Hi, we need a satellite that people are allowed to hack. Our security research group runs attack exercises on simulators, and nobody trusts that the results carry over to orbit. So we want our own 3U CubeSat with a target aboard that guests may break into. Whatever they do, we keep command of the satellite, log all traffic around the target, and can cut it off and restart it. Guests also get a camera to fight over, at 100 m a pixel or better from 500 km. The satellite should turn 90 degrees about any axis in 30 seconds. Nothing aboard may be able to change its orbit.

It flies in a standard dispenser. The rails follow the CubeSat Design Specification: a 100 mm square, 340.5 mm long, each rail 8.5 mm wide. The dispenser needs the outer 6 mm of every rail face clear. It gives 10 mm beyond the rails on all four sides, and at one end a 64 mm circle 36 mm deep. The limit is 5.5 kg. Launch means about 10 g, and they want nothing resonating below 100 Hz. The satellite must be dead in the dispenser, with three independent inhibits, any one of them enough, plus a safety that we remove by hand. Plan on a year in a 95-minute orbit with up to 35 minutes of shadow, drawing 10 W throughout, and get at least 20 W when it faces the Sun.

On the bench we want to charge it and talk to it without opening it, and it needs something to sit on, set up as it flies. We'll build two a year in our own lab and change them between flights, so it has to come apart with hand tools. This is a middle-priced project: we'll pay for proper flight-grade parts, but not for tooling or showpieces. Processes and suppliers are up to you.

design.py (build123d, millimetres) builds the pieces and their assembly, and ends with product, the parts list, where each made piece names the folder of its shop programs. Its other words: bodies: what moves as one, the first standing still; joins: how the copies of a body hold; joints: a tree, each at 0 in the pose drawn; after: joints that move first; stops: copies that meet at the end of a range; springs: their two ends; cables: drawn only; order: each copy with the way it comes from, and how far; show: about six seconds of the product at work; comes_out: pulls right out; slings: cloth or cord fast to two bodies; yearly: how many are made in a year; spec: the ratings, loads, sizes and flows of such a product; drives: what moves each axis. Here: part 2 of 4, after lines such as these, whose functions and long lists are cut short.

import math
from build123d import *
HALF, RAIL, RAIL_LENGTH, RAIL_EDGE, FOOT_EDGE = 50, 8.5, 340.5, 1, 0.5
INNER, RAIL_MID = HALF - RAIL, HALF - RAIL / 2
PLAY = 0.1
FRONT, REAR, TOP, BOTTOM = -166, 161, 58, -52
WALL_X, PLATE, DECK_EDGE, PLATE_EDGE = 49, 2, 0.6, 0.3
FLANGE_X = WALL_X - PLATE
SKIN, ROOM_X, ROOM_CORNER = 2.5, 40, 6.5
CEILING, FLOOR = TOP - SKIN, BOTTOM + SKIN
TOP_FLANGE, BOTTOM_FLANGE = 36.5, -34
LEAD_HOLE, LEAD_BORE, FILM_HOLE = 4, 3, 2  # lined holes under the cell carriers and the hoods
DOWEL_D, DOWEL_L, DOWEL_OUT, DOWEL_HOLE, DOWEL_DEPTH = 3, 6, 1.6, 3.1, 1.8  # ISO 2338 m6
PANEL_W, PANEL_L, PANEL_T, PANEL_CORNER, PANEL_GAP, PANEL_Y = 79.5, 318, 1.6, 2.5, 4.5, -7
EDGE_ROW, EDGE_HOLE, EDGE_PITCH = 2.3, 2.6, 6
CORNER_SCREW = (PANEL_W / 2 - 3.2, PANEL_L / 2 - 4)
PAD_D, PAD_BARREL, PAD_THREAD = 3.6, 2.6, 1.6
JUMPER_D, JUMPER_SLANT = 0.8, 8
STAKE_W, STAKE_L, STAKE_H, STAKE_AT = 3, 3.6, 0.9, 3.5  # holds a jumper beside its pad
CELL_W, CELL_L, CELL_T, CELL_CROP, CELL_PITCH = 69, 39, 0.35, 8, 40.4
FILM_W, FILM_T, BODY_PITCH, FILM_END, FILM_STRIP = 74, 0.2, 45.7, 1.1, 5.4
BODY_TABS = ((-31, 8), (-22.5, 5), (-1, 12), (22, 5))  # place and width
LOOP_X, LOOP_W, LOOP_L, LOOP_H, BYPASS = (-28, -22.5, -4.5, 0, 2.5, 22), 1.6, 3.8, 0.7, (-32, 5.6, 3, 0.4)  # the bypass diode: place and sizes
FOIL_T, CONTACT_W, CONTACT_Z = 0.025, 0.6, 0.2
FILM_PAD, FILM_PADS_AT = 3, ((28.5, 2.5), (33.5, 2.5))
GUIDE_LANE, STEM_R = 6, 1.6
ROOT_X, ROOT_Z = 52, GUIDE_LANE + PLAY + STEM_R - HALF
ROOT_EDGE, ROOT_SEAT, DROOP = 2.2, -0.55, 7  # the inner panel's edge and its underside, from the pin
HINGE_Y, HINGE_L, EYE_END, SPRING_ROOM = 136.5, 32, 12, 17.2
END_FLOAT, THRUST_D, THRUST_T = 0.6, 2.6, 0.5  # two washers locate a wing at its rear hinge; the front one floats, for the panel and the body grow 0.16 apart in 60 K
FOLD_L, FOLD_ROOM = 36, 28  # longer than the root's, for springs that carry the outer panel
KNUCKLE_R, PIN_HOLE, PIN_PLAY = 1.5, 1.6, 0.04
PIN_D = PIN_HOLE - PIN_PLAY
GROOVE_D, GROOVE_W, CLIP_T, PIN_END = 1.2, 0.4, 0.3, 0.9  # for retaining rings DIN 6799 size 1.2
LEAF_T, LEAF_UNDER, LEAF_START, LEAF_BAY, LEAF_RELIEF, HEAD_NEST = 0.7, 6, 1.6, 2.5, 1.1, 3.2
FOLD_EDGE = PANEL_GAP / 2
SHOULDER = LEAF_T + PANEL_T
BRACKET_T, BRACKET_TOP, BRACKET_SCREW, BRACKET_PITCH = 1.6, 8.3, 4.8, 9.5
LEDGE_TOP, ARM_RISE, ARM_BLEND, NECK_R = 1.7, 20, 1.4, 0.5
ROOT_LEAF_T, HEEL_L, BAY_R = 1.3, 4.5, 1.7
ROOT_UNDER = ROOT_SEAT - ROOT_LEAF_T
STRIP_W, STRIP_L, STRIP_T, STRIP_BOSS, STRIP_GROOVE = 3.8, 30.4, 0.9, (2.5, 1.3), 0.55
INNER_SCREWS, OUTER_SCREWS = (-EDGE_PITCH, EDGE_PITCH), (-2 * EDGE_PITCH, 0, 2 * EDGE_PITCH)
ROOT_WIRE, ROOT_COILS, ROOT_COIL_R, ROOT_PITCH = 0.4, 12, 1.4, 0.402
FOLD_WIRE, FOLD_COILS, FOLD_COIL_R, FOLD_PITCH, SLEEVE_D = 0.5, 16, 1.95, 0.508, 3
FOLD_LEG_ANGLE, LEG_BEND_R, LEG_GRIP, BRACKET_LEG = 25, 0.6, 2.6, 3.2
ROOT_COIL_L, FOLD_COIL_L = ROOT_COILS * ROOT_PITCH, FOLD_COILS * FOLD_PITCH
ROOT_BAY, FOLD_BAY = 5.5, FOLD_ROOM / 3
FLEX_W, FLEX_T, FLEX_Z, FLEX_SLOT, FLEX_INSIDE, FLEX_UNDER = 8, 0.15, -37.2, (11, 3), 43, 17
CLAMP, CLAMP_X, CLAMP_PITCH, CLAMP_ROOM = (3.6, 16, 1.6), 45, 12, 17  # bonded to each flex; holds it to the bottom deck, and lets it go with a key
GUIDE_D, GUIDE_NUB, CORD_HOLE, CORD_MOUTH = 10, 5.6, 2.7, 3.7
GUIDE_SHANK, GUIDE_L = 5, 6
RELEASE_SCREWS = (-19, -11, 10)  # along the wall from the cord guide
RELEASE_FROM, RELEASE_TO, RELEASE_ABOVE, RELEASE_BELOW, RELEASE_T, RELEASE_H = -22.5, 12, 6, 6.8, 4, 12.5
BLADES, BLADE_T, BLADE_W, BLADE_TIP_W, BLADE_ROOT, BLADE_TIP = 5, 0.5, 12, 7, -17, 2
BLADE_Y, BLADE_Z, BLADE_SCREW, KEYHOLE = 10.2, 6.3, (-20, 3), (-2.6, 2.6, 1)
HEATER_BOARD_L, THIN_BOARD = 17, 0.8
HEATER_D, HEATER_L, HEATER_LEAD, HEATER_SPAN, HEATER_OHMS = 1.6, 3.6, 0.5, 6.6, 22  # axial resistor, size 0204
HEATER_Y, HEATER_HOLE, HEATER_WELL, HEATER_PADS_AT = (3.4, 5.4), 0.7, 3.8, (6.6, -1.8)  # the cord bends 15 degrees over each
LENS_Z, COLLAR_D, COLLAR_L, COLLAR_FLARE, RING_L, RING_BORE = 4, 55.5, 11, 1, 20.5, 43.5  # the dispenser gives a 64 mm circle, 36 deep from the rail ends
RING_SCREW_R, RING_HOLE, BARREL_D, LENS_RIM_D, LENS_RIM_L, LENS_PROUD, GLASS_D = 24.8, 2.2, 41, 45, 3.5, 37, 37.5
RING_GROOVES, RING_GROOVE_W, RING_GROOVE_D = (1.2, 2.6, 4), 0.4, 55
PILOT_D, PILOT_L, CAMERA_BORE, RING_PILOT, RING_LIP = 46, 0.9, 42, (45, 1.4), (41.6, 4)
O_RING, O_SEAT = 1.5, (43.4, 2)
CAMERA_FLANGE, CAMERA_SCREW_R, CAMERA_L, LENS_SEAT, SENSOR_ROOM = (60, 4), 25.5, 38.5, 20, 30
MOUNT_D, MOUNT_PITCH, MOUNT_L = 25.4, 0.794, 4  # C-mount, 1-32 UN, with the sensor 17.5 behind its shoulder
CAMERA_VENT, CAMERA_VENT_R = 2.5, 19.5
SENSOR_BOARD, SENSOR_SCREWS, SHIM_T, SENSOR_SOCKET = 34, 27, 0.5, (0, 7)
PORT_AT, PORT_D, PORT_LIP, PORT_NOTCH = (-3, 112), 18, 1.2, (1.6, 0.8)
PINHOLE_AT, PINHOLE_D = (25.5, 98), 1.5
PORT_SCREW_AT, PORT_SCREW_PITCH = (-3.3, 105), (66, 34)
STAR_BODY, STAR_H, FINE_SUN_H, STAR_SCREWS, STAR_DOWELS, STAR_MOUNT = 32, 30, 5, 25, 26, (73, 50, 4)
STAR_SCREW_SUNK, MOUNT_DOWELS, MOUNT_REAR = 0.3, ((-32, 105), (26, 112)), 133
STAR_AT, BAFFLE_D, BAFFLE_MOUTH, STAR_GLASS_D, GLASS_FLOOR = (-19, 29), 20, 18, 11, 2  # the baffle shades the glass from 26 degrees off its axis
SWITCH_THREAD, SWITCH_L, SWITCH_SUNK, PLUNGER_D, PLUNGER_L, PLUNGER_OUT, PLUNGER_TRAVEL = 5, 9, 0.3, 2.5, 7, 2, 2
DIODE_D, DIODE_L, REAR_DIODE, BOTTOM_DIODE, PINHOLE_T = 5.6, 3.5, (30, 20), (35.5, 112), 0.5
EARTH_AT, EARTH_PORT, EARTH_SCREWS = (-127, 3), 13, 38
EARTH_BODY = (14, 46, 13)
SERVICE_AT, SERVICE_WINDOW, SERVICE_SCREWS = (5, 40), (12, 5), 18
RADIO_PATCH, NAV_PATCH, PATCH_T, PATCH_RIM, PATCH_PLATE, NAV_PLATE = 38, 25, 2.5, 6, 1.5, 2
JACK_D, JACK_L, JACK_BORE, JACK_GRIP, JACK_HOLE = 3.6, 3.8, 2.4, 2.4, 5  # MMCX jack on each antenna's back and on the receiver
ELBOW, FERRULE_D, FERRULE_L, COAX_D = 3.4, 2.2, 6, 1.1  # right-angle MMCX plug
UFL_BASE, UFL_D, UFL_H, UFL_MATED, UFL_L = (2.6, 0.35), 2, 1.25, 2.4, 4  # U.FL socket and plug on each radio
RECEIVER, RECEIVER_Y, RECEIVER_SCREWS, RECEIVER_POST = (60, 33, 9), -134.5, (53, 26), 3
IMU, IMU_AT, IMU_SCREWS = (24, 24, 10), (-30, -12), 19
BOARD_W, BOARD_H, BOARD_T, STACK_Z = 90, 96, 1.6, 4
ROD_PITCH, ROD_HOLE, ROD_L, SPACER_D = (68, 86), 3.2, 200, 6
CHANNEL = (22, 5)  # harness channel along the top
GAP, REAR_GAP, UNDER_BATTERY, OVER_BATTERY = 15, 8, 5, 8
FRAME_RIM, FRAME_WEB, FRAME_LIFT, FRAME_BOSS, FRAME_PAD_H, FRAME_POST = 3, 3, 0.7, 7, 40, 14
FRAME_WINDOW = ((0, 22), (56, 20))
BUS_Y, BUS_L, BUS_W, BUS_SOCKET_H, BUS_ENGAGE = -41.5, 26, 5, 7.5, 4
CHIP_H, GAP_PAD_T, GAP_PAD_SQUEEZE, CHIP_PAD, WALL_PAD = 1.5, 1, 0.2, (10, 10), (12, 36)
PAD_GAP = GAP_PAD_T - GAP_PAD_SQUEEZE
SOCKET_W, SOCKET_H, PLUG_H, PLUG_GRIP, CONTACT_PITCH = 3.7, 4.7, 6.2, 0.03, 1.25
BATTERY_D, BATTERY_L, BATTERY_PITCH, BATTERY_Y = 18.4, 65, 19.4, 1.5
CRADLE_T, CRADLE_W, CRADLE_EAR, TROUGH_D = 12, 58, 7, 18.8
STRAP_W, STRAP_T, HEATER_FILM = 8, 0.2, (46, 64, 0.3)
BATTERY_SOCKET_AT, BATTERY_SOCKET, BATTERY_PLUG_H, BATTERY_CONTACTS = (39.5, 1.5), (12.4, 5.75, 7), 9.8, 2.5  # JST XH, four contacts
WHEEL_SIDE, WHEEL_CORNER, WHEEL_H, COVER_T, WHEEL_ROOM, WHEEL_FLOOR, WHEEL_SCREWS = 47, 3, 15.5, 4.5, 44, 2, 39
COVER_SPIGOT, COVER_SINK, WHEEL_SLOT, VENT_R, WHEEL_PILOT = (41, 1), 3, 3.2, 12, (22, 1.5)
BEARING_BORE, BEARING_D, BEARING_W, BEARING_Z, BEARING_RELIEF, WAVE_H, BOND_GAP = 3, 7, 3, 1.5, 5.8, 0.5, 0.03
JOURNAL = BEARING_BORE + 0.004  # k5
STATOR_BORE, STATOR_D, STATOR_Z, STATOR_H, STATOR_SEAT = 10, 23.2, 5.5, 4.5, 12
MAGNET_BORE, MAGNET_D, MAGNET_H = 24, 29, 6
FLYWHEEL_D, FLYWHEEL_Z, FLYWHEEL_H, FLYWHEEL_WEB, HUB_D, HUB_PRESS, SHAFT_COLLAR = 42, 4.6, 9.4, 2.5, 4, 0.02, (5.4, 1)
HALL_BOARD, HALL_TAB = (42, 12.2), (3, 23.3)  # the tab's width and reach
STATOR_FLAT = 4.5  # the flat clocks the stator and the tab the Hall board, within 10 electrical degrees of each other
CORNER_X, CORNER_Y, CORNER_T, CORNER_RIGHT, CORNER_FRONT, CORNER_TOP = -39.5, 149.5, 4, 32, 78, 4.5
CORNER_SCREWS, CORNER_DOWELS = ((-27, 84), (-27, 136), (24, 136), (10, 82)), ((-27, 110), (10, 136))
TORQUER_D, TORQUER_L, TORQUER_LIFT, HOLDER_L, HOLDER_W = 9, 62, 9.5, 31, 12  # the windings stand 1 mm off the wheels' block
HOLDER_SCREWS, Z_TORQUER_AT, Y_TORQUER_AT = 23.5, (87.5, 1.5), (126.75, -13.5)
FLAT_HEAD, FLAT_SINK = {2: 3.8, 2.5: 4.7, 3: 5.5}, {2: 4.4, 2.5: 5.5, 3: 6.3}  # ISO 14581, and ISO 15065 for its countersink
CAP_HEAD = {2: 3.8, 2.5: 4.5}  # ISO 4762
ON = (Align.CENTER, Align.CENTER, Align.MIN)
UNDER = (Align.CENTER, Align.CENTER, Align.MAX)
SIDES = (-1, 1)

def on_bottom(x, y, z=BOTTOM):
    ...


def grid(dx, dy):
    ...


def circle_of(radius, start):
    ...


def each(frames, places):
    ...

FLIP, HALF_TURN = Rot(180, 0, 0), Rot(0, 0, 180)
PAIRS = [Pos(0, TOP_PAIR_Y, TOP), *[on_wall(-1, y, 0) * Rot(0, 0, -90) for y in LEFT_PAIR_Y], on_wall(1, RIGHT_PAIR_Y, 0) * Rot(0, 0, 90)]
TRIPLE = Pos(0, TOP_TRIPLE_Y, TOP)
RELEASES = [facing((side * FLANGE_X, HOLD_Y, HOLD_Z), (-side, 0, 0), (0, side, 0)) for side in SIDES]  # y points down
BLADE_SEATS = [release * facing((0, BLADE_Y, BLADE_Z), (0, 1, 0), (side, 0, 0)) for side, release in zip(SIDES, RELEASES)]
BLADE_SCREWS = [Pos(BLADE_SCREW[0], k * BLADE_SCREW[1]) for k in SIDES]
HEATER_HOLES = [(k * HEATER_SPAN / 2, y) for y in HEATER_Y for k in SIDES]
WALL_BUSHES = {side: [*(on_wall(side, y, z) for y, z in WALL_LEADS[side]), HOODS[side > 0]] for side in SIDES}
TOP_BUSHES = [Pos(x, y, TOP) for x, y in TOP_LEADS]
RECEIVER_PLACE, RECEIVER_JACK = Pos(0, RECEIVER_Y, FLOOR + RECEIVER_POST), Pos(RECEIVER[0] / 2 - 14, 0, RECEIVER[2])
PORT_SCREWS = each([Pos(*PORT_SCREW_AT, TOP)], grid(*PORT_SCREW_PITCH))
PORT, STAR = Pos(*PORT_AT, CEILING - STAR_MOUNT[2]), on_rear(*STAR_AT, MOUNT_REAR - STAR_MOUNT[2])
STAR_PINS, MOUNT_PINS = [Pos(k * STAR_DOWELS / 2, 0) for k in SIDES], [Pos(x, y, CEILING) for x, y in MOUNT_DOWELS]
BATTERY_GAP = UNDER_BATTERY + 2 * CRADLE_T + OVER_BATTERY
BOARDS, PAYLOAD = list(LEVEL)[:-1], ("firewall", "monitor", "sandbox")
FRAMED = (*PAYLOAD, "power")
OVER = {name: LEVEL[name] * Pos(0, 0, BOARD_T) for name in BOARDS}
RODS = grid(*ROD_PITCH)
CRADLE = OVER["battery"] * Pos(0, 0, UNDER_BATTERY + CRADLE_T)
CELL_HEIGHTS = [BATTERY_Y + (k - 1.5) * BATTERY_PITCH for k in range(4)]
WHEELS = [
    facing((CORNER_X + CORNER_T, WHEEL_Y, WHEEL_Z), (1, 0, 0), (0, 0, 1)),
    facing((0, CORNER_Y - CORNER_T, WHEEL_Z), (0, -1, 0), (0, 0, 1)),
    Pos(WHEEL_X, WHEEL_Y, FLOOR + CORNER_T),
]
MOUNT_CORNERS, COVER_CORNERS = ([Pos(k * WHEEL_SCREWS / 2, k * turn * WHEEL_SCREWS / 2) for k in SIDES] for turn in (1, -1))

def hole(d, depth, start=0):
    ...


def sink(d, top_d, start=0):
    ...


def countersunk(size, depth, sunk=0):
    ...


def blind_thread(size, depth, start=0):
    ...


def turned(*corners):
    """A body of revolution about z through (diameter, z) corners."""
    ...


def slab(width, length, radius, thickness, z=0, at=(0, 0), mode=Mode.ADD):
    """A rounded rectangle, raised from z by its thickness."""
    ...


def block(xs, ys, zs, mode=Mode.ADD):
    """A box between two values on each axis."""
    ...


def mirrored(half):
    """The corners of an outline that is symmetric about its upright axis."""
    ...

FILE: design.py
def make_wire_stake():
    with BuildPart() as bead:
        slab(STAKE_W, STAKE_L, 0.6, STAKE_H)
        Box(JUMPER_D, STAKE_L, JUMPER_D, align=ON, mode=Mode.SUBTRACT)
    return bead.part


def knuckles(section, inside, outside):
    """Two knuckles of one section, between these distances from the hinge's middle."""
    for side in SIDES:
        extrude(section.moved(Pos(0, side * inside)), amount=outside - inside, dir=(0, side, 0))


def pin_hole():
    Cylinder(PIN_HOLE / 2, FOLD_L, rotation=(90, 0, 0), mode=Mode.SUBTRACT)


def make_root_bracket():
    back, rail_side, rail_top, rise = FLANGE_X - ROOT_X, HALF - ROOT_X, -INNER - ROOT_Z, math.radians(ARM_RISE)
    face = back + BRACKET_T
    neck, blend = (-KNUCKLE_R, rail_top), (face, (KNUCKLE_R - face * math.sin(rise)) / math.cos(rise))
    with BuildPart() as bracket:
        with BuildSketch(Plane.YZ.offset(back)) as plate:
            with Locations((0, (rail_top + BRACKET_TOP) / 2)):
                Rectangle(2 * EYE_END, BRACKET_TOP - rail_top)
            fillet(plate.vertices().group_by(Axis.Y)[-1], 1.5)
        extrude(amount=BRACKET_T)
        block((back, rail_side), (-EYE_END, EYE_END), (rail_top, LEDGE_TOP))  # seats on the rail, and the springs bear on it
        with BuildSketch(Plane.XZ) as arm:
            Polygon((back, rail_top), neck, (-KNUCKLE_R, 0), (KNUCKLE_R * math.sin(rise), KNUCKLE_R * math.cos(rise)), blend, (face, BRACKET_SCREW), (back, BRACKET_SCREW), align=None)
            fillet(arm.vertices().sort_by_distance((*neck, 0))[0], NECK_R)
            fillet(arm.vertices().sort_by_distance((*blend, 0))[0], ARM_BLEND)
            Circle(KNUCKLE_R)
        knuckles(arm.sketch, SPRING_ROOM / 2, EYE_END)
        fillet([bracket.edges().filter_by(Axis.X).sort_by_distance((rail_side - PLAY, k * SPRING_ROOM / 2, LEDGE_TOP))[0] for k in SIDES], NECK_R)
        pin_hole()
        with Locations([Pos(face, k * BRACKET_PITCH / 2, BRACKET_SCREW) * Rot(0, 90, 0) for k in SIDES]):
            hole(2.2, BRACKET_T)
    return bracket.part


def leaf_outline(start, edge, length, screws, nests=(), room=0):
    """The plate that lies under a panel, cut back over the room where the springs turn."""
    with BuildSketch() as outline:
        with Locations(((start + edge + LEAF_UNDER) / 2, 0)):
            Rectangle(edge + LEAF_UNDER - start, length)
        fillet(outline.vertices().group_by(Axis.X)[-1], 1.5)
        if room:
            RectangleRounded(2 * LEAF_BAY, room, 0.8, mode=Mode.SUBTRACT)
        with Locations([(edge + EDGE_ROW, y) for y in screws]):
            Circle(0.9, mode=Mode.SUBTRACT)
        for y in nests:
            with Locations((edge + EDGE_ROW, y)):
                Circle(HEAD_NEST / 2, mode=Mode.SUBTRACT)  # takes a screw head of the other leaf
    return outline.sketch


def knuckle_reliefs(x, y):
    """They let the cutter run out beside the knuckles"""
    with Locations([(x, k * (y - LEAF_RELIEF / 2)) for k in SIDES]):
        Cylinder(LEAF_RELIEF / 2, 2 * SHOULDER, mode=Mode.SUBTRACT)


def make_root_leaf():
    with BuildPart() as leaf:
        extrude(leaf_outline(ROOT_EDGE, ROOT_EDGE, HINGE_L, INNER_SCREWS).moved(Pos(0, 0, ROOT_UNDER)), amount=ROOT_LEAF_T, dir=(0, 0, 1))
        with BuildSketch(Plane.XZ) as stem:  # the knuckles and the heel, which runs the leaf's whole length
            Rectangle(2 * STEM_R, HEEL_L, align=(Align.CENTER, Align.MAX))
            with Locations((0, ROOT_SEAT)):
                Rectangle(ROOT_EDGE, ROOT_LEAF_T, align=(Align.MIN, Align.MAX))
            fillet([stem.vertices().sort_by_distance((STEM_R, z, 0))[0] for z in (ROOT_SEAT, ROOT_UNDER)], NECK_R)
            Circle(STEM_R)
            with Locations(Rot(0, 0, DROOP) * Pos(HALF - ROOT_X, 0)):
                Rectangle(RAIL, 2 * RAIL, align=(Align.MAX, Align.CENTER), mode=Mode.SUBTRACT)  # the face that lands on the rail
        extrude(stem.sketch, amount=HINGE_L / 2, both=True)
        with BuildSketch(Plane.XY.offset(-BAY_R)) as bay:  # for the bracket's knuckles and the springs; it rises at 45 degrees to the plate
            with Locations((BAY_R * math.tan(math.radians(45 / 2)), 0)):
                RectangleRounded(RAIL, 2 * (EYE_END + END_FLOAT), NECK_R, align=(Align.MAX, Align.CENTER))
        extrude(bay.sketch, amount=3 * BAY_R, dir=(1, 0, 1), mode=Mode.SUBTRACT)
        with Locations([Pos(ROOT_EDGE + EDGE_ROW, y, ROOT_UNDER) * FLIP for y in INNER_SCREWS]):
            hole(HEAD_NEST, ROOT_LEAF_T - LEAF_T)
        pin_hole()
    return leaf.part


def make_eye_leaf():
    with BuildPart() as leaf:
        extrude(leaf_outline(LEAF_START, FOLD_EDGE, HINGE_L, INNER_SCREWS, OUTER_SCREWS, FOLD_ROOM), amount=LEAF_T, dir=(0, 0, 1))
        with BuildSketch(Plane.XZ) as eye:
            Circle(KNUCKLE_R)
            Rectangle(FOLD_EDGE, SHOULDER, align=(Align.MIN, Align.MIN))  # the panel's edge seats on this shoulder
        knuckles(eye.sketch, FOLD_ROOM / 2, HINGE_L / 2)
        pin_hole()
    return leaf.part


def make_fork_leaf():
    pad_x, pad_y, room = FOLD_EDGE + PANEL_W / 2 - CORNER_SCREW[0], CORNER_SCREW[1] - HINGE_Y, PAD_D / 2 + 0.25
    with BuildPart() as leaf:
        extrude(leaf_outline(LEAF_START, FOLD_EDGE, 2 * (pad_y - room), OUTER_SCREWS, INNER_SCREWS, FOLD_ROOM), amount=LEAF_T, dir=(0, 0, 1))
        with BuildSketch():
            with Locations((LEAF_START, 0)):
                Rectangle(pad_x - LEAF_START, FOLD_L, align=(Align.MIN, Align.CENTER))
            Rectangle(2 * pad_x, HINGE_L, mode=Mode.SUBTRACT)
            with Locations([(pad_x, k * pad_y) for k in SIDES]):
                Circle(room, mode=Mode.SUBTRACT)  # clears the panel's corner pad
        extrude(amount=LEAF_T)
        knuckle_reliefs(LEAF_START, HINGE_L / 2 + PLAY)
        with BuildSketch(Plane.XZ) as fork:
            Circle(KNUCKLE_R)
            Rectangle(FOLD_EDGE, SHOULDER, align=(Align.MIN, Align.MIN))
            Rectangle(KNUCKLE_R, KNUCKLE_R, align=(Align.MAX, Align.MIN))
            with Locations((0, SHOULDER)):
                Rectangle(FOLD_EDGE, PANEL_T - 2 * PLAY, align=(Align.MAX, Align.MAX))  # butts on the inner panel's edge when the wing is flat
        knuckles(fork.sketch, HINGE_L / 2 + PLAY, FOLD_L / 2)
        pin_hole()
    return leaf.part


def nut_strip(screws, *grooves):
    """grooves: place and width of those that hold the springs' legs, on both halves."""
    with BuildPart() as strip:
        slab(STRIP_W, STRIP_L, 0.5, STRIP_T)
        for y, width in grooves:
            with Locations([(0, k * y) for k in SIDES]):
                Box(STRIP_W, width, STRIP_GROOVE, align=ON, mode=Mode.SUBTRACT)
        with Locations([(0, y) for y in screws]):
            Cylinder(STRIP_BOSS[0] / 2, STRIP_BOSS[1], align=UNDER)  # locates in the panel
            hole(1.6, STRIP_T + STRIP_BOSS[1], -STRIP_T)
    return strip.part


def make_root_strip():
    return nut_strip(INNER_SCREWS, (ROOT_BAY / 2, 1.2), (ROOT_BAY + ROOT_COIL_L / 2, 1.2))


def make_inner_strip():
    return nut_strip(INNER_SCREWS, (FOLD_COIL_L / 2, 1.2), (FOLD_BAY + FOLD_COIL_L / 2, 1.2))


def make_outer_strip():
    return nut_strip(OUTER_SCREWS, (FOLD_BAY / 2, 2.4))


def hinge_pin(hinge):
    groove = hinge / 2
    end = groove + GROOVE_W + PIN_END
    half = [(PIN_D, groove), (GROOVE_D, groove), (GROOVE_D, groove + GROOVE_W), (PIN_D, groove + GROOVE_W), (PIN_D, end - 0.2), (PIN_D - 0.4, end), (0, end)]
    with BuildPart() as pin:
        turned(*[(d, -z) for d, z in reversed(half)], *half)
    return pin.part


def make_hinge_pin():
    return hinge_pin(HINGE_L)


def make_fold_pin():
    return hinge_pin(FOLD_L)


def fold_legs(hand=1):
    """Each leaves the coil's top at an angle, and levels off under its nut strip: start, knee and tip."""
    turn, height = math.radians(FOLD_LEG_ANGLE), LEAF_T + PANEL_T + STRIP_GROOVE - FOLD_WIRE / 2
    x, z = -FOLD_COIL_R * math.sin(turn), FOLD_COIL_R * math.cos(turn)
    leg = [(x, z), (x + (height - z) / math.tan(turn), height), (FOLD_EDGE + LEG_GRIP, height)]
    return [[Vector(k * x, k * hand * FOLD_COIL_L / 2, z) for x, z in leg] for k in SIDES]


def root_legs():
    """Each rises from its side of the coil and levels off, one on the bracket's ledge and one on the panel."""
    def leg(k, seat, reach):
        return [Vector(k * x, k * ROOT_COIL_L / 2, z) for x, z in ((ROOT_COIL_R, 0), (ROOT_COIL_R, seat + ROOT_WIRE / 2), (reach, seat + ROOT_WIRE / 2))]

    return leg(-1, LEDGE_TOP, BRACKET_LEG), [p.rotate(Axis.Y, DROOP) for p in leg(1, ROOT_SEAT + PANEL_T, ROOT_EDGE + LEG_GRIP)]


def torsion_spring(wire, radius, length, legs):
    with BuildPart() as spring:
        with BuildSketch(Plane.XZ):
            Circle(radius + wire / 2 + 0.01)
            Circle(radius - wire / 2 - 0.01, mode=Mode.SUBTRACT)
        extrude(amount=length / 2 + wire / 2 + 0.01, both=True)
        for leg in legs:
            with BuildLine() as path:
                FilletPolyline(*leg, radius=LEG_BEND_R)
            with BuildSketch(Plane(leg[0], z_dir=leg[1] - leg[0])):
                Circle(wire / 2)
            sweep(path=path.line)
    return spring.part


def make_fold_spring():
    return torsion_spring(FOLD_WIRE, FOLD_COIL_R, FOLD_COIL_L, fold_legs())


def make_mirrored_fold_spring():
    with BuildPart() as spring:  # wound to the other hand, so that its legs pass the strips' screws
        add(make_fold_spring())
        mirror(about=Plane.XZ, mode=Mode.REPLACE)
    return spring.part


def make_root_spring():
    return torsion_spring(ROOT_WIRE, ROOT_COIL_R, ROOT_COIL_L, root_legs())


def make_root_flex():
    under = [Vector(s, 0, ROOT_SEAT - FLEX_T / 2).rotate(Axis.Y, DROOP) for s in (ROOT_EDGE - 1.2, ROOT_EDGE + FLEX_UNDER)]
    way = [(FLEX_INSIDE - ROOT_X, FLEX_Z - ROOT_Z), (-1.2, FLEX_Z - ROOT_Z), *((p.X, p.Z) for p in under)]
    with BuildPart() as flex:
        with BuildSketch(Plane.XZ):
            with BuildLine():
                FilletPolyline(*way, radius=1.5)
                offset(amount=FLEX_T / 2, side=Side.BOTH)
            make_face()
        extrude(amount=FLEX_W / 2, both=True)
    return flex.part


def make_flex_clamp():
    width, length, thick = CLAMP
    with BuildPart() as clamp:
        slab(width, length, 0.5, thick)
        with Locations([(0, k * CLAMP_PITCH / 2, thick) for k in SIDES]):
            hole(2.2, thick)
    return clamp.part


# Body cells

def carrier(cells, films, bushes):
    """A film with a hole for the lead at each of the places where it is used."""
    with BuildPart() as film:
        slab(FILM_W, cells * BODY_PITCH + FILM_END, 0.8, FILM_T, 0, (0, (cells * BODY_PITCH + FILM_END) / 2))
        with Locations([(place.inverse() * bush).position for place, bush in zip(films, bushes)]):
            hole(FILM_HOLE, FILM_T, -FILM_T)
    return film.part


def make_pair_carrier():
    return carrier(2, PAIRS, [TOP_BUSHES[0], *WALL_BUSHES[-1][:2], WALL_BUSHES[1][0]])


def make_triple_carrier():
    return carrier(3, [TRIPLE], TOP_BUSHES[1:])


def make_body_cell():
    with BuildPart() as cell:
        Box(CELL_W, CELL_L, CELL_T, align=ON)
    return cell.part


def body_link(reach, hand=1):
    """Foil from a cell's front contact, over free loops, to tabs on the film. The loops give the 0.08 mm that a pitch grows in 100 K, with under 2 N."""
    edge = -CELL_L / 2 - CONTACT_W
    arch = [(edge, CONTACT_Z), (edge - LOOP_L / 2, LOOP_H), (edge - LOOP_L, 0)]
    diode_x, diode_w, diode_l, diode_t = BYPASS
    with BuildPart() as metal:
        block((-CELL_W / 2, CELL_W / 2), (edge, -CELL_L / 2), (CONTACT_Z, CONTACT_Z + FOIL_T))
        for x, width in BODY_TABS:
            block((hand * x - width / 2, hand * x + width / 2), (-CELL_L / 2 - reach, edge - CONTACT_W), (0, FOIL_T))
        with BuildSketch(*(Plane.YZ.offset(hand * x) for x in LOOP_X)) as loops:
            with BuildLine():
                under, over = (ThreePointArc(*((y, z + lift) for y, z in arch)) for lift in (0, FOIL_T))
                for end in (0, 1):
                    Line(under @ end, over @ end)
            make_face()
        extrude(loops.sketch, amount=LOOP_W / 2, both=True)
        with Locations((hand * diode_x, edge - CONTACT_W, 0)):
            Box(diode_w, diode_l, diode_t, align=(Align.CENTER, Align.MAX, Align.MIN))
    return metal.part


def make_first_body_link(hand=1):
    return body_link(FILM_STRIP - CONTACT_W, hand)

def make_body_link(hand=1):
    return body_link(BODY_PITCH - CELL_L, hand)  # its tabs reach the back contact of the next cell


def make_carrier_pad():
    with BuildPart() as pad:
        slab(FILM_PAD, FILM_PAD, 0.5, FILM_T)
    return pad.part


# Hold-down

GUIDE_TOP = ROOT_X - ROOT_SEAT - PANEL_T - FLANGE_X


def make_cord_guide():
    shank = GUIDE_SHANK + 0.03
    with BuildPart() as guide:  # the folded wing seats on its nub, and the cord turns over its inner lip
        turned((CORD_HOLE, -GUIDE_L), (shank - 0.4, -GUIDE_L), (shank, 0.4 - GUIDE_L), (shank, 0), (GUIDE_D, 0), (GUIDE_D, PLATE), (GUIDE_NUB, PLATE), (GUIDE_NUB, GUIDE_TOP), (CORD_HOLE, GUIDE_TOP))
        with Locations(Pos(0, 0, GUIDE_TOP), Pos(0, 0, -GUIDE_L) * FLIP):
            sink(CORD_HOLE, CORD_MOUTH)
    return guide.part


def make_right_release_housing():
    with BuildPart() as housing:
        with BuildSketch() as outline:
            Polygon((RELEASE_FROM, -RELEASE_ABOVE), (RELEASE_TO, -RELEASE_ABOVE), (RELEASE_TO, RELEASE_BELOW), (BLADE_ROOT, RELEASE_BELOW), (BLADE_ROOT, BLADE_Y), (RELEASE_FROM, BLADE_Y), align=None)
            fillet(outline.vertices().sort_by_distance((BLADE_ROOT, RELEASE_BELOW, 0))[0], 2.2)
            fillet(outline.vertices().group_by(Axis.X)[-1], 1)
        extrude(amount=RELEASE_H)
        block((BLADE_ROOT, RELEASE_TO), (-BLADE_Y, BLADE_Y), (RELEASE_T, RELEASE_H), Mode.SUBTRACT)  # the lower edge of what is left stops the blades at 170 N
        with Locations([(k * HEATER_SPAN / 2, sum(HEATER_Y) / 2, RELEASE_T) for k in SIDES]):
            hole(HEATER_WELL, RELEASE_T)  # under the heaters' solder joints
        with Locations(FLIP):
            hole(GUIDE_SHANK, RELEASE_T)
            sink(GUIDE_SHANK, GUIDE_SHANK + 0.6)
            with Locations([(x, 0) for x in RELEASE_SCREWS]):
                blind_thread(2, RELEASE_T + 1)
        with Locations(each([RELEASES[1].inverse() * BLADE_SEATS[1]], BLADE_SCREWS)):
            blind_thread(2, 6.2)
    return housing.part


def make_left_release_housing():
    with BuildPart() as housing:
        add(make_right_release_housing())
        mirror(about=Plane.YZ, mode=Mode.REPLACE)
    return housing.part


def make_release_board():
    with BuildPart() as board:
        slab(HEATER_BOARD_L, RELEASE_ABOVE + RELEASE_BELOW, 1, THIN_BOARD, 0, (0, (RELEASE_BELOW - RELEASE_ABOVE) / 2))
        hole(GUIDE_SHANK + 0.2, THIN_BOARD, -THIN_BOARD)
        with Locations(HEATER_HOLES):
            hole(HEATER_HOLE, THIN_BOARD, -THIN_BOARD)
    return board.part


def make_release_heater():
    axis, end = HEATER_D / 2, -THIN_BOARD - 0.6
    with BuildPart() as resistor:  # lies on its board, which takes the cord's 35 N
        with BuildLine() as leads:
            FilletPolyline((-HEATER_SPAN / 2, 0, end), (-HEATER_SPAN / 2, 0, axis), (HEATER_SPAN / 2, 0, axis), (HEATER_SPAN / 2, 0, end), radius=0.7)
        with BuildSketch(Plane.XY.offset(end)), Locations((-HEATER_SPAN / 2, 0)):
            Circle(HEATER_LEAD / 2)
        sweep(path=leads.line)
        with Locations((0, 0, axis)):
            Cylinder(HEATER_D / 2, HEATER_L, rotation=(0, 90, 0))
    return resistor.part


def make_tension_blade():
    eye_x, eye_d, slit = KEYHOLE
    half = [(RELEASE_FROM, BLADE_W / 2), (BLADE_ROOT, BLADE_W / 2), (BLADE_TIP, BLADE_TIP_W / 2)]
    with BuildPart() as blade:  # the pack gives 2.3 mm at 140 N and 950 MPa, so a knot that settles 0.5 mm leaves 110 N
        with BuildSketch() as outline:
            Polygon(*((x, -y) for x, y in half), *reversed(half), align=None)
            fillet(outline.vertices(), 1)
            with Locations(BLADE_SCREWS):
                Circle(1.15, mode=Mode.SUBTRACT)
            with Locations((eye_x, 0)):
                Circle(eye_d / 2, mode=Mode.SUBTRACT)  # the knot goes through here, and the pull draws it along the slit
            SlotCenterPoint((eye_x / 2, 0), (0, 0), slit, mode=Mode.SUBTRACT)
        extrude(amount=BLADE_T)
    return blade.part


# Camera

def make_lens_collar():
    pilot, sunk = RING_PILOT[0] + PLAY, COLLAR_L - RING_PILOT[1] - PLAY
    seat = sunk - O_SEAT[1]
    with BuildPart() as collar:
        turned((CAMERA_BORE, -PILOT_L), (PILOT_D - 0.6, -PILOT_L), (PILOT_D, 0.3 - PILOT_L), (PILOT_D, 0), (COLLAR_D + 2 * COLLAR_FLARE, 0), (COLLAR_D + 2 * COLLAR_FLARE, 0.4), (COLLAR_D, 0.4 + COLLAR_FLARE),
               (COLLAR_D, COLLAR_L - 0.3), (COLLAR_D - 0.6, COLLAR_L), (pilot + 0.6, COLLAR_L), (pilot, COLLAR_L - 0.3), (pilot, sunk), (O_SEAT[0], sunk), (O_SEAT[0], seat), (CAMERA_BORE, seat))
        with Locations(each([Pos(0, 0, COLLAR_L)], circle_of(RING_SCREW_R, 45))):
            hole(2, COLLAR_L)
        with Locations(each([FLIP], circle_of(CAMERA_SCREW_R, 0))):
            blind_thread(2.5, 7)
    return collar.part


def make_collar_ring():
    (pilot, long), (lip, lip_l) = RING_PILOT, RING_LIP
    with BuildPart() as ring:
        turned((lip, -long), (pilot - 0.6, -long), (pilot, 0.3 - long), (pilot, 0), (COLLAR_D - 0.6, 0), (COLLAR_D, 0.3), (COLLAR_D, RING_L - 0.3), (COLLAR_D - 0.6, RING_L),
               (RING_BORE, RING_L), (RING_BORE, lip_l + 1), (lip, lip_l))
        with BuildSketch(*(Plane.XY.offset(z) for z in RING_GROOVES)):
            Circle(COLLAR_D / 2 + 1)
            Circle(RING_GROOVE_D / 2, mode=Mode.SUBTRACT)
        extrude(amount=RING_GROOVE_W, mode=Mode.SUBTRACT)
        with Locations((0, 0, RING_L)):
            with Locations(circle_of(RING_SCREW_R, 45)):
                hole(2.2, RING_L)
                hole(CAP_HEAD[2] + 0.4, 2)
            with Locations(circle_of(RING_SCREW_R, 0)):
                hole(RING_HOLE, 4)
    return ring.part


def make_camera_housing():
    (flange, thick), wall = CAMERA_FLANGE, LENS_SEAT + MOUNT_L + 1
    with BuildPart() as housing:
        turned((CAMERA_BORE, -PILOT_L), (PILOT_D - 0.6, -PILOT_L), (PILOT_D, 0.3 - PILOT_L), (PILOT_D, 0), (flange, 0), (flange, thick - 0.5), (flange - 1, thick), (PILOT_D - 0.4, thick), (PILOT_D - 0.4, CAMERA_L - 0.5),
               (PILOT_D - 1.4, CAMERA_L), (SENSOR_ROOM, CAMERA_L), (SENSOR_ROOM, wall), (MOUNT_D, wall), (MOUNT_D, LENS_SEAT), (CAMERA_BORE, LENS_SEAT))
        with Locations(each([Pos(0, 0, thick)], circle_of(CAMERA_SCREW_R, 0))):
            hole(2.7, thick)
        with Locations(each([Pos(0, 0, CAMERA_L)], grid(SENSOR_SCREWS, SENSOR_SCREWS))):
            blind_thread(2, 5)
        with Locations((CAMERA_VENT_R, 0, CAMERA_L)):
            hole(CAMERA_VENT, CAMERA_L - LENS_SEAT)  # lets the air out from round the lens
    return housing.part


LENS_SHOULDER, GLASS_SEAT = -PLATE - LENS_SEAT, LENS_PROUD - 6


def make_lens_barrel():
    rim = LENS_PROUD - LENS_RIM_L
    with BuildPart() as lens:
        turned((0, LENS_SHOULDER - MOUNT_L), (MOUNT_D, LENS_SHOULDER - MOUNT_L), (MOUNT_D, LENS_SHOULDER), (36, LENS_SHOULDER), (36, -3), (BARREL_D, 2), (BARREL_D, rim), (LENS_RIM_D - 1, rim), (LENS_RIM_D, rim + 0.5),
               (LENS_RIM_D, LENS_PROUD - 0.4), (LENS_RIM_D - 0.8, LENS_PROUD), (BARREL_D, LENS_PROUD), (BARREL_D, LENS_PROUD - 1.5), (GLASS_D + 1, LENS_PROUD - 1.5), (GLASS_D - 1, LENS_PROUD - 2.5),
               (GLASS_D - 1, LENS_PROUD - 2.85), (GLASS_D, LENS_PROUD - 3), (GLASS_D, GLASS_SEAT), (0, GLASS_SEAT))
    return lens.part


def glass(d, edge, crown):
    with BuildPart() as element:
        with BuildSketch(Plane.XZ):
            with BuildLine():
                Polyline((0, crown), (0, 0), (d / 2, 0), (d / 2, edge))
                TangentArc((0, crown), (d / 2, edge), tangent=(1, 0))
            make_face()
        revolve(axis=Axis.Z)
    return element.part


def make_lens_glass():
    return glass(GLASS_D, 3, 5)


def make_lens_o_ring():
    with BuildPart() as ring:  # centres and damps the barrel; nothing aboard is sealed
        Torus((BARREL_D + O_RING) / 2, O_RING / 2)
    return ring.part


def sensor_plate(thickness, window=0):
    with BuildPart() as plate:
        with BuildSketch():
            RectangleRounded(SENSOR_BOARD, SENSOR_BOARD, 3.5)
            with Locations(grid(SENSOR_SCREWS, SENSOR_SCREWS)):
                Circle(1.1, mode=Mode.SUBTRACT)
            if window:
                Circle(window / 2, mode=Mode.SUBTRACT)
        extrude(amount=thickness)
    return plate.part


def make_sensor_board():
    return sensor_plate(BOARD_T)


def make_focus_shim():
    return sensor_plate(SHIM_T, SENSOR_ROOM)


# Board stack and battery

def board_outline(width=BOARD_W):
    neck, shoulder, hip = ROOM_X - 1, TOP_FLANGE - STACK_Z - 1, BOTTOM_FLANGE - STACK_Z + 1
    sides = [(neck, hip), (width / 2, hip), (width / 2, shoulder), (neck, shoulder)] if width / 2 > neck else []
    with BuildSketch() as outline:
        Polygon(*mirrored([(neck, -BOARD_H / 2), *sides, (neck, BOARD_H / 2), (CHANNEL[0] / 2, BOARD_H / 2), (CHANNEL[0] / 2, BOARD_H / 2 - CHANNEL[1])]), align=None)
        fillet(outline.vertices(), 2.2)
    return outline.sketch


def make_stack_board():
    with BuildPart() as board:
        extrude(board_outline(), amount=BOARD_T, dir=(0, 0, 1))
        with Locations(RODS):
            hole(ROD_HOLE, BOARD_T, -BOARD_T)
    return board.part


make_attitude_board = make_radio_board = make_battery_board = make_power_board = make_stack_board
make_flight_computer = make_firewall_board = make_monitor_board = make_sandbox_computer = make_stack_board


def make_heat_frame():
    web, low = GAP - FRAME_LIFT - FRAME_WEB, BUS_Y + BUS_W
    with BuildPart() as frame:
        extrude(board_outline(2 * (ROOM_X - 1)).moved(Pos(0, 0, FRAME_LIFT)), amount=GAP - 2 * FRAME_LIFT, dir=(0, 0, 1))
        slab(2 * (FLANGE_X - PAD_GAP), FRAME_PAD_H, 1, GAP - 2 * FRAME_LIFT, FRAME_LIFT)  # leads the heat through pads into the walls
        slab(2 * (ROOM_X - 1 - FRAME_RIM), ROD_PITCH[1] - FRAME_BOSS - 2, 6.5, web, mode=Mode.SUBTRACT)
        slab(BUS_L + 10, 4 * BUS_W, 3.5, GAP, 0, (0, low - 2 * BUS_W), Mode.SUBTRACT)
        slab(*FRAME_WINDOW[1], 3.5, GAP, 0, FRAME_WINDOW[0], Mode.SUBTRACT)
        slab(FRAME_POST, FRAME_POST, 2, web - CHIP_H - PAD_GAP, CHIP_H + PAD_GAP)
        with Locations(RODS):
            Cylinder(FRAME_BOSS / 2, GAP, align=ON)
            hole(ROD_HOLE, GAP, -GAP)
    return frame.part


def make_battery_cradle():
    """One of two like halves; the cells' axes lie in z = 0."""
    with BuildPart() as cradle:
        with BuildSketch() as outline:
            Rectangle(CRADLE_W, ROD_PITCH[1] + CRADLE_EAR)
            with Locations((0, BOARD_H / 2)):
                RectangleRounded(CHANNEL[0], 2 * CHANNEL[1], 2.2, mode=Mode.SUBTRACT)
            with Locations((0, BUS_Y - BUS_W)):
                RectangleRounded(BUS_L + 6, 3 * BUS_W + 1, 2.2, mode=Mode.SUBTRACT)
            with Locations([(side * (ROD_PITCH[0] / 2 - CRADLE_EAR), k * ROD_PITCH[1] / 2) for side in SIDES for k in SIDES]):
                SlotOverall(3 * CRADLE_EAR, CRADLE_EAR)
            fillet([v for v in outline.vertices() if abs(abs(v.X) - CRADLE_W / 2) < PLAY], 2.2)
        extrude(amount=-CRADLE_T)
        with Locations([(0, y) for y in CELL_HEIGHTS]):
            Cylinder(TROUGH_D / 2, BOARD_W, rotation=(0, 90, 0), mode=Mode.SUBTRACT)
        with Locations(RODS):
            hole(ROD_HOLE, CRADLE_T)
    return cradle.part


def make_battery_cell():
    with BuildPart() as cell:
        turned((0, 0), (17.6, 0), (BATTERY_D, 0.5), (BATTERY_D, 63.3), (17.6, 63.8), (6.6, 63.8), (6.6, BATTERY_L), (0, BATTERY_L))
    return cell.part


def strap(cells):
    with BuildPart() as nickel:
        slab(STRAP_W, (cells - 1) * BATTERY_PITCH + STRAP_W, 2, STRAP_T)
    return nickel.part


def make_series_strap():
    return strap(4)


def make_pole_strap():
    return strap(2)


def make_battery_heater():
    with BuildPart() as film:
        slab(*HEATER_FILM[:2], 3, HEATER_FILM[2])
    return film.part


def make_bus_socket():
    with BuildPart() as socket:
        Box(BUS_L, BUS_W, BUS_SOCKET_H, align=ON)
        with Locations((0, 0, BUS_SOCKET_H)), GridLocations(2.54, 2.54, 10, 2):
            Box(0.64, 0.64, BUS_ENGAGE + 1, align=UNDER, mode=Mode.SUBTRACT)
    return socket.part


def bus_header(gap):
    with BuildPart() as header:
        Box(BUS_L, BUS_W, gap - BUS_SOCKET_H - 0.5, align=UNDER)
        with GridLocations(2.54, 2.54, 10, 2):
            Box(0.64, 0.64, gap - BUS_SOCKET_H + BUS_ENGAGE, align=UNDER)
    return header.part


def make_bus_header():
    return bus_header(GAP)


def make_bus_riser():
    return bus_header(BATTERY_GAP)


def plug_body(ways, start, height, grip=0, mode=Mode.ADD):
    """The keyed outline that a plug and its socket share."""
    length = ways * CONTACT_PITCH + 0.5
    block((-length / 2, length / 2), (-1.2 - grip, 1), (start, height), mode)
    block((-length / 2, 1 - length / 2), (1, 1.4), (start, height), mode)


def socket(ways):
    with BuildPart() as housing:
        Box(ways * CONTACT_PITCH + 1.75, SOCKET_W, SOCKET_H, align=ON)
        plug_body(ways, 1.5, SOCKET_H, mode=Mode.SUBTRACT)
    return housing.part


def plug(ways):
    with BuildPart() as housing:
        plug_body(ways, 1.5, PLUG_H, PLUG_GRIP)
    return housing.part


def battery_plug_body(height, grip=0, mode=Mode.ADD):
    length, width, _ = BATTERY_SOCKET
    block((0.8 - length / 2, length / 2 - 0.8), (0.8 - width / 2 - grip, width / 2 - 0.8), (2, height), mode)
    with Locations([(k * 1.5 * BATTERY_CONTACTS, 0) for k in SIDES]):
        block((-0.6, 0.6), (0, width / 2), (2, height), mode)  # its keys


def make_battery_socket():
    with BuildPart() as housing:
        Box(*BATTERY_SOCKET, align=ON)
        battery_plug_body(BATTERY_SOCKET[2], mode=Mode.SUBTRACT)
    return housing.part


def make_battery_plug():
    with BuildPart() as housing:
        battery_plug_body(BATTERY_PLUG_H, PLUG_GRIP)
    return housing.part


def chip(side, height=CHIP_H):
    with BuildPart() as package:
        Box(side, side, height, align=ON)
        chamfer(package.edges().filter_by(Axis.Z), 0.5)
    return package.part


def gap_pad(size, thickness=GAP_PAD_T):
    with BuildPart() as pad:
        slab(*size, 1, thickness)
    return pad.part


# Attitude control

STATOR_TOP = STATOR_Z + STATOR_H
WEB_Z = FLYWHEEL_Z + FLYWHEEL_H - FLYWHEEL_WEB


def stator_bore(gap=0):
    with BuildSketch() as bore:
        Circle(STATOR_BORE / 2 - gap)
        with Locations((STATOR_FLAT - gap, 0)):
            Rectangle(STATOR_BORE, STATOR_BORE, align=(Align.MIN, Align.CENTER), mode=Mode.SUBTRACT)
    return bore.sketch


def make_wheel_housing():
    pilot, pilot_l = WHEEL_PILOT[0] - 0.05, WHEEL_PILOT[1]
    with BuildPart() as housing:
        slab(WHEEL_SIDE, WHEEL_SIDE, WHEEL_CORNER, WHEEL_H)
        turned((0, -pilot_l), (pilot - 1, -pilot_l), (pilot, 0.5 - pilot_l), (pilot, 0), (0, 0))  # locates it in the bracket
        with Locations((0, 0, WHEEL_H)):
            hole(WHEEL_ROOM, WHEEL_H - WHEEL_FLOOR)
            sink(WHEEL_ROOM, WHEEL_ROOM + 0.6)
        block((WHEEL_ROOM / 2 - 1, WHEEL_SIDE), (-WHEEL_SLOT / 2, WHEEL_SLOT / 2), (WHEEL_FLOOR, WHEEL_H), Mode.SUBTRACT)  # takes the Hall board's tab and the lead
        Cylinder(STATOR_SEAT / 2, STATOR_Z, align=ON)
        extrude(stator_bore(0.02), amount=STATOR_TOP, dir=(0, 0, 1))
        with Locations((0, 0, STATOR_TOP)):
            hole(BEARING_D + BOND_GAP, STATOR_TOP - BEARING_Z)
            sink(BEARING_D + BOND_GAP, BEARING_D + 0.6)
            hole(BEARING_RELIEF, STATOR_TOP + pilot_l)
        with Locations(MOUNT_CORNERS):
            hole(2.7, WHEEL_H, -WHEEL_H)
        with Locations(COVER_CORNERS):
            blind_thread(2.5, 7.5, -WHEEL_H)
    return housing.part


def make_wheel_cover():
    with BuildPart() as cover:
        slab(WHEEL_SIDE, WHEEL_SIDE, WHEEL_CORNER, COVER_T)
        turned((COVER_SPIGOT[0] - 4, 0), (COVER_SPIGOT[0] - 4, -0.6), (WHEEL_ROOM - 0.05, -0.6), (WHEEL_ROOM - 0.05, 0))
        with Locations(FLIP):
            hole(BEARING_D + BOND_GAP, BEARING_W + WAVE_H)  # the ring is bonded once the wave washer has set the preload
            sink(BEARING_D + BOND_GAP, BEARING_D + 0.6)
            with Locations([Pos(0, 0), *circle_of(VENT_R, 0)]):
                hole(1.5, COVER_T)  # vents
        with Locations((0, 0, COVER_T)), Locations(MOUNT_CORNERS + COVER_CORNERS):
            hole(2.7, COVER_T)
            hole(CAP_HEAD[2.5] + 0.5, COVER_SINK)
    return cover.part


def make_flywheel():
    top, bore = FLYWHEEL_Z + FLYWHEEL_H, MAGNET_D + 0.05
    with BuildPart() as wheel:
        turned((bore + 0.6, FLYWHEEL_Z), (FLYWHEEL_D - 0.8, FLYWHEEL_Z), (FLYWHEEL_D, FLYWHEEL_Z + 0.4), (FLYWHEEL_D, top - 0.4), (FLYWHEEL_D - 0.8, top), (HUB_D, top), (HUB_D, WEB_Z),
               (MAGNET_BORE + 2, WEB_Z), (MAGNET_BORE + 2, FLYWHEEL_Z + MAGNET_H), (bore, FLYWHEEL_Z + MAGNET_H), (bore, FLYWHEEL_Z + 0.3))
    return wheel.part


def make_wheel_shaft():
    hub, (collar, thick), top = HUB_D + HUB_PRESS, SHAFT_COLLAR, WHEEL_H + BEARING_W - 0.2
    low = BEARING_Z + BEARING_W
    with BuildPart() as shaft:
        turned((0, BEARING_Z), (JOURNAL - 0.6, BEARING_Z), (JOURNAL, BEARING_Z + 0.3), (JOURNAL, low), (HUB_D, low), (HUB_D, WEB_Z - thick), (collar, WEB_Z - thick), (collar, WEB_Z),
               (hub, WEB_Z), (hub, WHEEL_H - 0.6), (hub - 0.4, WHEEL_H), (JOURNAL, WHEEL_H), (JOURNAL, top - 0.3), (JOURNAL - 0.6, top), (0, top))
    return shaft.part


def ring(outside, bore, height):
    with BuildPart() as sleeve:
        Cylinder(outside / 2, height, align=ON)
        hole(bore, height, -height)
    return sleeve.part


def make_bearing_outer_ring():
    with BuildPart() as outer:
        turned((5.7, 0), (BEARING_D, 0), (BEARING_D, BEARING_W), (5.7, BEARING_W), (5.7, BEARING_W - 0.3), (4.4, BEARING_W - 0.3), (4.4, 0.3), (5.7, 0.3))
    return outer.part


def make_wheel_stator():
    with BuildPart() as stator:
        with BuildSketch():
            Circle(STATOR_D / 2)
            with PolarLocations(STATOR_D / 2, 9):
                Rectangle(8, 1.2, mode=Mode.SUBTRACT)  # between the nine wound teeth
            add(stator_bore(), mode=Mode.SUBTRACT)
        extrude(amount=STATOR_H)
    return stator.part


def make_hall_board():
    (d, bore), (width, reach) = HALL_BOARD, HALL_TAB
    with BuildPart() as board:
        with BuildSketch() as outline:
            Circle(d / 2)
            Rectangle(reach, width, align=(Align.MIN, Align.CENTER))
            fillet([v for v in outline.vertices() if abs(abs(v.Y) - width / 2) < PLAY], 0.6)
            Circle(bore / 2, mode=Mode.SUBTRACT)
        extrude(amount=THIN_BOARD)
    return board.part


def make_wheel_bracket():
    with BuildPart() as bracket:
        with BuildSketch(Plane.XY.offset(FLOOR)) as outline:
            with Locations((CORNER_X, CORNER_Y)):
                Rectangle(CORNER_RIGHT - CORNER_X, CORNER_Y - CORNER_FRONT, align=(Align.MIN, Align.MAX))
            fillet(outline.vertices().sort_by_distance((CORNER_X, CORNER_Y, 0))[0], ROOM_CORNER + CORNER_T)
        extrude(amount=CORNER_TOP - FLOOR)
        slab(2 * BOARD_W, 2 * BOARD_W, ROOM_CORNER, CORNER_TOP - FLOOR, FLOOR + CORNER_T, (CORNER_X + CORNER_T + BOARD_W, CORNER_Y - CORNER_T - BOARD_W), Mode.SUBTRACT)
        with Locations(WHEELS):
            hole(WHEEL_PILOT[0], CORNER_T)
            with Locations(MOUNT_CORNERS):
                hole(2.5, CORNER_T)
        with Locations([on_bottom(x, y, FLOOR) for x, y in CORNER_SCREWS]):
            hole(2.5, CORNER_T)
        with Locations([on_bottom(x, y, FLOOR) for x, y in CORNER_DOWELS]):
            hole(DOWEL_HOLE, CORNER_T)
    return bracket.part


def make_torquer_holder():
    with BuildPart() as holder:
        Box(HOLDER_L, HOLDER_W, TORQUER_LIFT + HOLDER_W / 2, align=ON)
        with Locations((0, 0, TORQUER_LIFT)):
            Cylinder((TORQUER_D + PLAY) / 2, HOLDER_L, rotation=(0, 90, 0), mode=Mode.SUBTRACT)
        with Locations([Pos(k * HOLDER_SCREWS / 2, 0) * FLIP for k in SIDES]):
            hole(3, TORQUER_LIFT)
    return holder.part


def make_torque_rod():
    with BuildPart() as rod:
        Cylinder(TORQUER_D / 2, TORQUER_L - 4, rotation=(0, 90, 0))
        Cylinder(2.5, TORQUER_L, rotation=(0, 90, 0))
    return rod.part


def make_star_mount():
    (width, length, thick), wall = STAR_MOUNT, STAR_BODY / 2 + 0.5
    star = PORT.inverse() * STAR
    x, y, z = star.position
    with BuildPart() as mount:
        slab(width, length, 4, thick, 0, (PORT_SCREW_AT[0] - PORT_AT[0], y + thick - length / 2))
        block((x - wall, x + wall), (y, y + thick), (z - wall, 0))  # the star camera's wall
        for seat, bore in ((Pos(), PORT_D), (star, BAFFLE_D + 0.4)):
            with Locations(seat * Pos(0, 0, thick)):
                hole(bore, thick)
                with Locations(grid(STAR_SCREWS, STAR_SCREWS)):
                    countersunk(2.5, thick, STAR_SCREW_SUNK)  # their heads stay under the face that seats on the deck
                with Locations(STAR_PINS):
                    hole(2.05, thick)
        with Locations([PORT.inverse() * place for place in PORT_SCREWS]):
            hole(2.5, thick, SKIN)
        with Locations([PORT.inverse() * place for place in MOUNT_PINS]):
            hole(DOWEL_D, thick)
        with Locations(PORT.inverse() * Pos(*PINHOLE_AT, CEILING)):
            hole(DIODE_D + 1.4, thick)  # clears the Sun sensor
    return mount.part


def sensor_case(depth):
    """The case of a unit on the mount, with its tapped holes and its dowels."""
    slab(STAR_BODY, STAR_BODY, 3, -depth)
    with Locations(grid(STAR_SCREWS, STAR_SCREWS)):
        hole(2.5, FINE_SUN_H)
    with Locations(STAR_PINS):
        Cylinder(1, 3, align=ON)


def make_star_camera():
    mouth = REAR + PLATE - STAR.position.Y
    with BuildPart() as camera:
        sensor_case(STAR_H)
        turned((0, 0), (BAFFLE_D, 0), (BAFFLE_D, mouth), (BAFFLE_MOUTH, mouth), (BAFFLE_MOUTH, 2 * GLASS_FLOOR), (STAR_GLASS_D, 2 * GLASS_FLOOR), (STAR_GLASS_D, GLASS_FLOOR), (0, GLASS_FLOOR))
    return camera.part


def make_fine_sun_sensor():
    top = STAR_MOUNT[2] + SKIN
    with BuildPart() as sensor:
        sensor_case(FINE_SUN_H)
        turned((0, 0), (PORT_D - 0.4, 0), (PORT_D - 0.4, top), (PORT_D - 3.6, top), (PORT_D - 3.6, top - 2), (STAR_GLASS_D, top - 2), (STAR_GLASS_D, GLASS_FLOOR), (0, GLASS_FLOOR))
        with Locations([Pos(0, 0, top) * Rot(0, 0, angle) for angle in (30, 120)]):
            Box(PORT_D, *PORT_NOTCH, align=UNDER, mode=Mode.SUBTRACT)  # spanner notches of its ring
    return sensor.part


# Bought units

def make_earth_sensor():
    with BuildPart() as sensor:
        slab(*EARTH_BODY[:2], 2, EARTH_BODY[2])
        turned((0, 0), (EARTH_PORT - 0.2, 0), (EARTH_PORT - 0.2, -PLATE), (EARTH_PORT - 1.6, -PLATE), (6, -0.2), (0, -0.2))
        with Locations([Pos(0, k * EARTH_SCREWS / 2) * FLIP for k in SIDES]):
            hole(3, 6)
    return sensor.part


def make_sun_sensor():
    with BuildPart() as can:
        Cylinder(DIODE_D / 2, DIODE_L, align=ON)
        with Locations((0, 0, DIODE_L)):
            hole(3.6, 0.3)
    return can.part


def coax_jack():
    """An MMCX jack on each of the current places."""
    Cylinder(JACK_D / 2, JACK_L, align=ON)
    hole(JACK_BORE, JACK_GRIP + 0.2, -JACK_L)


def make_antenna_plug():
    with BuildPart() as elbow:
        with Locations((0, 0, JACK_L)):
            Cylinder((JACK_BORE + PLUG_GRIP) / 2, JACK_GRIP, align=UNDER)
            Box(ELBOW, ELBOW, ELBOW, align=ON)
        with Locations((FERRULE_L / 2, 0, JACK_L + ELBOW / 2)):
            Cylinder(FERRULE_D / 2, FERRULE_L, rotation=(0, 90, 0))
    return elbow.part


def make_radio_socket():
    side, thick = UFL_BASE
    with BuildPart() as socket:
        Box(side, side, thick, align=ON)
        Cylinder(UFL_D / 2, UFL_H, align=ON)
    return socket.part


def make_radio_plug():
    side, thick = UFL_BASE
    with BuildPart() as cap:
        turned((0, UFL_H), (UFL_D - PLUG_GRIP, UFL_H), (UFL_D - PLUG_GRIP, thick), (side, thick), (side, UFL_MATED), (0, UFL_MATED))
        block((0, UFL_L), (-COAX_D / 2, COAX_D / 2), (UFL_H, UFL_MATED))
    return cap.part


def patch_antenna(side, plate):
    with BuildPart() as antenna:  # the patch stands free on its ground plate, outside the body
        slab(side + 2 * PATCH_RIM, side + 2 * PATCH_RIM, 3, plate)
        slab(side, side, 3, PATCH_T, plate)
        with Locations(grid(side + PATCH_RIM, side + PATCH_RIM)):
            hole(2.2, plate, -plate)
    return antenna.part


def make_antenna_jack():
    with BuildPart() as jack:  # on the antenna's back; it reaches through the skin, and is plugged from inside
        with Locations(FLIP):
            coax_jack()
    return jack.part


def make_receiver():
    with BuildPart() as receiver:
        slab(*RECEIVER[:2], 2, BOARD_T)
        slab(RECEIVER[0] - 14, RECEIVER[1] - 4, 1, RECEIVER[2])
        with Locations(grid(*RECEIVER_SCREWS)):
            hole(2.7, BOARD_T, -BOARD_T)
        with Locations(RECEIVER_JACK):
            coax_jack()
    return receiver.part


def make_imu():
    with BuildPart() as imu:
        slab(*IMU[:2], 2, IMU[2])
        with Locations([(k * IMU_SCREWS / 2, k * IMU_SCREWS / 2, IMU[2]) for k in SIDES]):
            hole(2.2, IMU[2])
            Box(5.2, 5.2, IMU[2] - 2, align=UNDER, mode=Mode.SUBTRACT)
    return imu.part


def make_service_connector():
    with BuildPart() as connector:
        slab(SERVICE_SCREWS + 5, SERVICE_WINDOW[1] + 1, 1, -5)
        slab(*SERVICE_WINDOW, 1.5, PLATE + 1)
        slab(SERVICE_WINDOW[0] - 2, SERVICE_WINDOW[1] - 2, 1, PLATE, 1, mode=Mode.SUBTRACT)
        with Locations([(k * SERVICE_SCREWS / 2, 0) for k in SIDES]):
            hole(2, 5)
    return connector.part


def make_switch_body():
    with BuildPart() as switch:
        turned((0, -SWITCH_L), (SWITCH_THREAD - 1.2, -SWITCH_L), (SWITCH_THREAD, 0.6 - SWITCH_L), (SWITCH_THREAD, 0), (0, 0))
        hole(PLUNGER_D + PLAY, PLUNGER_L - PLUNGER_OUT + PLUNGER_TRAVEL)
        Box(SWITCH_THREAD, 0.8, 0.8, align=UNDER, mode=Mode.SUBTRACT)  # for a forked driver
    return switch.part

def make_switch_plunger():
    with BuildPart() as plunger:
        with Locations((0, 0, PLUNGER_OUT)):
            Cylinder(PLUNGER_D / 2, PLUNGER_L, align=UNDER)
        fillet(plunger.edges().sort_by(Axis.Z)[-1], 0.8)
    return plunger.part


def make_harness_clip():
    with BuildPart() as clip:
        Box(5, 4.6, 7.5, align=ON)
        with Locations(FLIP):
            hole(2, 5)
        with Locations((0, 0, 6)):
            Box(5, 2.6, 1.4, mode=Mode.SUBTRACT)  # for the lacing tape
    return clip.part


def drive_recess(size, top, depth):
    with BuildSketch(Plane.XY.offset(top)) as recess:
        RegularPolygon(0.42 * size, 6)
    extrude(recess.sketch, amount=-depth, mode=Mode.SUBTRACT)


def shank(size, length):
    return [(0, -length), (0.76 * size, -length), (size, 0.12 * size - length)]


def flat_screw(size, length):
    head, cone = FLAT_HEAD[size], FLAT_SINK[size]
    with BuildPart() as screw:
        turned(*shank(size, length), (size, (size - cone) / 2), (head, (head - cone) / 2), (head, 0), (0, 0))
        drive_recess(size, 0, 0.35 * size)
    return screw.part


def cap_screw(size, length):
    head = CAP_HEAD[size]
    with BuildPart() as screw:
        turned(*shank(size, length), (size, 0), (head, 0), (head, 0.9 * size), (0.92 * head, size), (0, size))
        drive_recess(size, size, 0.55 * size)
    return screw.part


def low_screw(size, length, head, high):
    with BuildPart() as screw:
        turned(*shank(size, length), (size, 0), (head, 0), (head, 0.35 * high), (0.85 * head, 0.75 * high), (0.6 * head, high), (0, high))
        drive_recess(0.85 * size, high, 0.8 * high)
    return screw.part


def nut(size, flats, high):
    with BuildPart() as hexagon:
        with BuildSketch():
            RegularPolygon(flats / 2, 6, major_radius=False, rotation=30)
            Circle(size / 2, mode=Mode.SUBTRACT)
        extrude(amount=high)
    return hexagon.part


def make_dowel():
    with BuildPart() as dowel:
        Cylinder(DOWEL_D / 2, DOWEL_L, align=ON)
        chamfer(dowel.edges().filter_by(GeomType.CIRCLE), 0.3)
    return dowel.part


def make_tie_rod():
    with BuildPart() as rod:
        Cylinder(1.5, ROD_L, align=UNDER)
    return rod.part


def make_retaining_ring():
    with BuildPart() as clip:
        with BuildSketch():
            Circle(1.45)
            Circle(GROOVE_D / 2, mode=Mode.SUBTRACT)
            Rectangle(1, 2, align=(Align.CENTER, Align.MAX), mode=Mode.SUBTRACT)
        extrude(amount=CLIP_T)
    return clip.part


# Where the copies of each piece lie in the body

def up(places, z):
    return each(places, [Pos(0, 0, z)])


STACK_FLOORS = [name for name in BOARDS if name != "sandbox"]
FRAMES = [OVER[name] for name in FRAMED]
BATTERY_CELLS = [CRADLE * Pos(0, y) * Rot(0, 90 * k, 0) * Pos(0, 0, -BATTERY_L / 2) for y, k in zip(CELL_HEIGHTS, (-1, -1, 1, 1))]
